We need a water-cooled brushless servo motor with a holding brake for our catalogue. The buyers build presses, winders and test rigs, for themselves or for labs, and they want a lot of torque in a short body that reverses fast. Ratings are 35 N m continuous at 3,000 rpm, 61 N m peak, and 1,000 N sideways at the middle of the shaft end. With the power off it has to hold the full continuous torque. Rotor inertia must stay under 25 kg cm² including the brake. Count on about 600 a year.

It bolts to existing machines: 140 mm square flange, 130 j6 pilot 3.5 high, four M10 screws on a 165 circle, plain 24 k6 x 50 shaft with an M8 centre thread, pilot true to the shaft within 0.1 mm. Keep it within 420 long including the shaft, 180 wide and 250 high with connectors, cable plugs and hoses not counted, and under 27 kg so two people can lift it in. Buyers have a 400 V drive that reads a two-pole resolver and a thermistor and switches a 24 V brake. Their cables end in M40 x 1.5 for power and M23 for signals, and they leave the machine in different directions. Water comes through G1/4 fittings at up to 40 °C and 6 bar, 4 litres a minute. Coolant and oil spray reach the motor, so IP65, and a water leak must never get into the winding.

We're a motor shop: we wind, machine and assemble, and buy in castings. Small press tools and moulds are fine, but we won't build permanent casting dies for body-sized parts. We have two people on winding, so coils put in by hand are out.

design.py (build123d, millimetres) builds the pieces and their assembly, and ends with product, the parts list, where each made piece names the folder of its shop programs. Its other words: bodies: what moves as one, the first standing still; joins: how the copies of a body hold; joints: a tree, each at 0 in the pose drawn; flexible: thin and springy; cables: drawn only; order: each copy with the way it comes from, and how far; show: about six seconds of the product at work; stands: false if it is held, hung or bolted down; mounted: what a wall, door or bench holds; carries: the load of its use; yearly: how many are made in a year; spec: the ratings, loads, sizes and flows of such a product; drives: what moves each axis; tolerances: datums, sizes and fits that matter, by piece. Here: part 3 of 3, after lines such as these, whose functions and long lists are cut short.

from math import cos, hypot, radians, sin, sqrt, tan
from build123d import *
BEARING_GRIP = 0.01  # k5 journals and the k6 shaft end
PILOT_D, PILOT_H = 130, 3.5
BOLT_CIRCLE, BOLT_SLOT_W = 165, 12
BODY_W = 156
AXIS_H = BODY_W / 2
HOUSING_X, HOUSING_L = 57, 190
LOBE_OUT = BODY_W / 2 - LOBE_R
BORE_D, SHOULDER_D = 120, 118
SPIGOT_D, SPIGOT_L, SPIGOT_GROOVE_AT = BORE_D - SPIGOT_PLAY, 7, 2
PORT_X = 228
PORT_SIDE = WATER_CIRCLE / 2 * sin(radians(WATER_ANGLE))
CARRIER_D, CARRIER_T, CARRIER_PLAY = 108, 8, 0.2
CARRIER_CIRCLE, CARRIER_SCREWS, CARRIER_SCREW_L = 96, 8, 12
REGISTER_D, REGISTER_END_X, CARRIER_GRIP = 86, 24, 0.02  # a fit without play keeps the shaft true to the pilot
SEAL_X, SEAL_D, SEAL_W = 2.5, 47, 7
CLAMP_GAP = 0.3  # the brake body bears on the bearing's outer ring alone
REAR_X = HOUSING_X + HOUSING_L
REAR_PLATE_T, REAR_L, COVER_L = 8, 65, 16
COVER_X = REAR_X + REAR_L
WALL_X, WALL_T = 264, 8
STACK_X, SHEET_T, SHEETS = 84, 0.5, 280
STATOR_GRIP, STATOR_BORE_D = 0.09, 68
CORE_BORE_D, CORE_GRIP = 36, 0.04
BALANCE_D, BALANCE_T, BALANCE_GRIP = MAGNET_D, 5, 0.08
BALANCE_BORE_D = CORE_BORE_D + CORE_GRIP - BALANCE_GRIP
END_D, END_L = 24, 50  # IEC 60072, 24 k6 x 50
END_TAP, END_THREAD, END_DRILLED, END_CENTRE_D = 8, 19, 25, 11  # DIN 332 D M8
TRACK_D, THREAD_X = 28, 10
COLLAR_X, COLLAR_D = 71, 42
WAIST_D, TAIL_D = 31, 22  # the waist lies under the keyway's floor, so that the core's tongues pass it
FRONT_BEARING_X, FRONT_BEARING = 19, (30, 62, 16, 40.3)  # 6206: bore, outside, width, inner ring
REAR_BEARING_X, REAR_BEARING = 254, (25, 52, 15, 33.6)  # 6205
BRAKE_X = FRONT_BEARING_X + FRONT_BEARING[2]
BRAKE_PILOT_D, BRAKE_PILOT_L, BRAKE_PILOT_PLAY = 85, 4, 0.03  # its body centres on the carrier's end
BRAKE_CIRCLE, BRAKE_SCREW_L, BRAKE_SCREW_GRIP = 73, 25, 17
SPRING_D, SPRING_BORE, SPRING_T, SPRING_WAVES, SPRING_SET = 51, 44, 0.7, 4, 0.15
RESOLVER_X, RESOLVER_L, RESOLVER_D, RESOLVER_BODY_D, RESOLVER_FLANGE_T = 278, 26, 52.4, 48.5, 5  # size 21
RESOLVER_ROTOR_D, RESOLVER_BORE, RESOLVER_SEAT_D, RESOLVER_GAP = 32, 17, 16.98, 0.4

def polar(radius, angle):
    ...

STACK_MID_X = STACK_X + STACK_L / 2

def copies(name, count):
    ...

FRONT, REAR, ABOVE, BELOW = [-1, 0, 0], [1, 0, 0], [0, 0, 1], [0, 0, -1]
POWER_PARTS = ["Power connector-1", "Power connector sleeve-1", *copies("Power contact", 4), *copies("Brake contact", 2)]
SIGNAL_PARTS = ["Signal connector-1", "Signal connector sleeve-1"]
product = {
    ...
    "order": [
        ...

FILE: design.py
        {"put": [*copies("Power connector screw, thread lock", 4), *copies("Signal connector screw, thread lock", 4)], "from": ABOVE, "travel": 40},
        {"put": SIGNAL_PARTS, "from": ABOVE, "travel": 20},
        {"put": POWER_PARTS, "from": ABOVE, "travel": 45},
        {"group": "cover", "steps": [{"put": ["Rear cover-1"]}, {"put": ["Cover O-ring-1"], "from": FRONT, "travel": 10}]},
        {"put": ["@cover"], "from": REAR, "travel": 20},
        {"put": copies("Cover screw, thread lock", 4), "from": REAR, "travel": 30},
        {"put": ["Label-1"], "from": ABOVE, "travel": 10},
    ],
    # The faces that set the wave spring and the resolver are placed to 0.05 each; the pilot runs true to the shaft within 0.1 (DIN 42955 N)
    "tolerances": {
        "Housing": {"general": "ISO 2768-mK", "datums": [[LOBE_OUT + 3, 0, 0], [BORE_D / 2, 0, HOUSING_L / 2]], "features": [
            {"at": [BORE_D / 2, 0, HOUSING_L / 2], "size": "JS7", "ra": 1.6}, {"at": [BORE_D / 2, 0, SPIGOT_L / 2], "size": "JS7", "position": 0.04, "ra": 1.6},
            {"at": [LOBE_OUT + 3, 0, HOUSING_L], "place": 0.05}]},
        "Front shield": {"general": "ISO 2768-mK", "datums": [[*polar(CARRIER_CIRCLE / 2, 22.5), CARRIER_T - PILOT_H], [REGISTER_D / 2, 0, REGISTER_END_X - 5]], "features": [
            {"at": [REGISTER_D / 2, 0, REGISTER_END_X - 5], "size": "JS6", "ra": 1.6}, {"at": [PILOT_D / 2, 0, -1], "size": [-0.011, 0.014], "position": 0.025},
            {"at": [SPIGOT_D / 2, 0, HOUSING_X + 1], "size": "js7", "position": 0.04},
            {"at": [PILOT_D / 2 + 2, 0, 0], "place": 0.05}, {"at": [LOBE_OUT - 3, 0, HOUSING_X], "place": 0.05}]},
        "Rear shield": {"general": "ISO 2768-mK", "datums": [[LOBE_OUT - 3, 0, 0], [SPIGOT_D / 2, 0, -1]], "features": [
            {"at": [SPIGOT_D / 2, 0, -1], "size": "js7"}, {"at": [REAR_BEARING[1] / 2, 0, REAR_BEARING_X - REAR_X + 3], "size": "H7", "position": 0.03, "ra": 0.8},
            {"at": [0, -RESOLVER_D / 2, RESOLVER_X - REAR_X + 1], "size": "H7", "position": 0.05},
            *[{"at": [SPRING_BORE / 2 + 2, 0, x - REAR_X], "place": 0.05} for x in (WALL_X + WALL_T, RESOLVER_X)]]},
        "Shaft": {"general": "ISO 2768-mK", "datums": [[COLLAR_D / 2 - 3, 0, COLLAR_X], [(FRONT_BEARING[0] + BEARING_GRIP) / 2, 0, BRAKE_X - 5]], "features": [  # end k6, journals k5
            {"at": [(END_D + BEARING_GRIP) / 2, 0, -END_L / 2], "size": [0.002 - BEARING_GRIP, 0.015 - BEARING_GRIP], "ra": 0.8}, {"at": [TRACK_D / 2, 0, THREAD_X / 2], "size": "h9", "ra": 0.4},
            *[{"at": [(bearing[0] + BEARING_GRIP) / 2, 0, x + bearing[2] / 2], "size": [0.002 - BEARING_GRIP, 0.011 - BEARING_GRIP], "ra": 0.4}
              for x, bearing in ((FRONT_BEARING_X, FRONT_BEARING), (REAR_BEARING_X, REAR_BEARING))],
            {"at": [(CORE_BORE_D + CORE_GRIP) / 2, 0, STACK_MID_X], "size": "js6", "ra": 0.8}, {"at": [RESOLVER_SEAT_D / 2, 0, RESOLVER_X + RESOLVER_L / 2], "size": "js6", "ra": 0.8},
            {"at": [WAIST_D / 2 - 1.5, 0, REAR_BEARING_X], "place": 0.05}, {"at": [TAIL_D / 2 - 1.5, 0, RESOLVER_X], "place": 0.05}]},
        "Bearing carrier": {"general": "ISO 2768-mK", "datums": [[*polar(CARRIER_CIRCLE / 2, 22.5), CARRIER_T - PILOT_H], [(REGISTER_D + CARRIER_GRIP) / 2, 0, REGISTER_END_X - 5]], "features": [
            {"at": [(REGISTER_D + CARRIER_GRIP) / 2, 0, REGISTER_END_X - 5], "size": "js6"}, {"at": [FRONT_BEARING[1] / 2, 0, BRAKE_X - 5], "size": "JS6", "position": 0.025, "ra": 0.8},
            {"at": [(BRAKE_PILOT_D - BRAKE_PILOT_PLAY) / 2, 0, BRAKE_X - 3], "size": "js7", "position": 0.025}, {"at": [SEAL_D / 2, 0, SEAL_X + SEAL_W / 2], "size": "H8", "position": 0.05, "ra": 1.6},
            {"at": [FRONT_BEARING[1] / 2 - 2, 0, FRONT_BEARING_X], "place": 0.05}, {"at": [BRAKE_CIRCLE / 2, 0, BRAKE_X - CLAMP_GAP], "place": 0.05}]},
        "Balancing plate": {"general": "ISO 2768-mK", "features": [{"at": [BALANCE_BORE_D / 2, 0, BALANCE_T / 2], "size": "JS7"}]},
        "Rotor lamination": {"general": "ISO 2768-fH", "features": [{"at": [CORE_BORE_D / 2, 0, SHEET_T / 2], "size": "JS8"}]},
        "Stator lamination": {"general": "ISO 2768-fH", "features": [{"at": [(BORE_D + STATOR_GRIP) / 2, 0, SHEET_T / 2], "size": "js8"}]},
    },
    "show": [{"move": {"shaft": 90}, "seconds": 0.8}, {"move": {"shaft": 180}, "seconds": 0.8}, {"move": {"shaft": -180}, "seconds": 1.4},
             {"move": {"shaft": 1440}, "seconds": 3, "steady": True}],
    "stands": False,
    "mounted": ["Front shield-1"],
    "spec": {
        "grams": 22000,
        "size": [END_L + COVER_X + COVER_L, BODY_W, None],
        "volts": 400, "watts": 11000, "ip": 65, "rpm": 3000,
        "mates": [["Front shield-1", f"PCD {BOLT_CIRCLE}"], ["Housing-1", "G1/4"], ["Shaft-1", f"M{END_TAP}"]],
        "loads": [{"on": "Shaft-1", "newtons": 1000, "way": [0, 0, -1], "at": [-END_L / 2, 0, AXIS_H]}, {"joint": "shaft", "newton_metres": 61}],
        "flows": [{"of": "water", "bar": 6, "in": [PORT_X, 3 - BODY_W / 2, AXIS_H - PORT_SIDE], "out": [PORT_X, 3 - BODY_W / 2, AXIS_H + PORT_SIDE], "bore": 5}],
    },
}
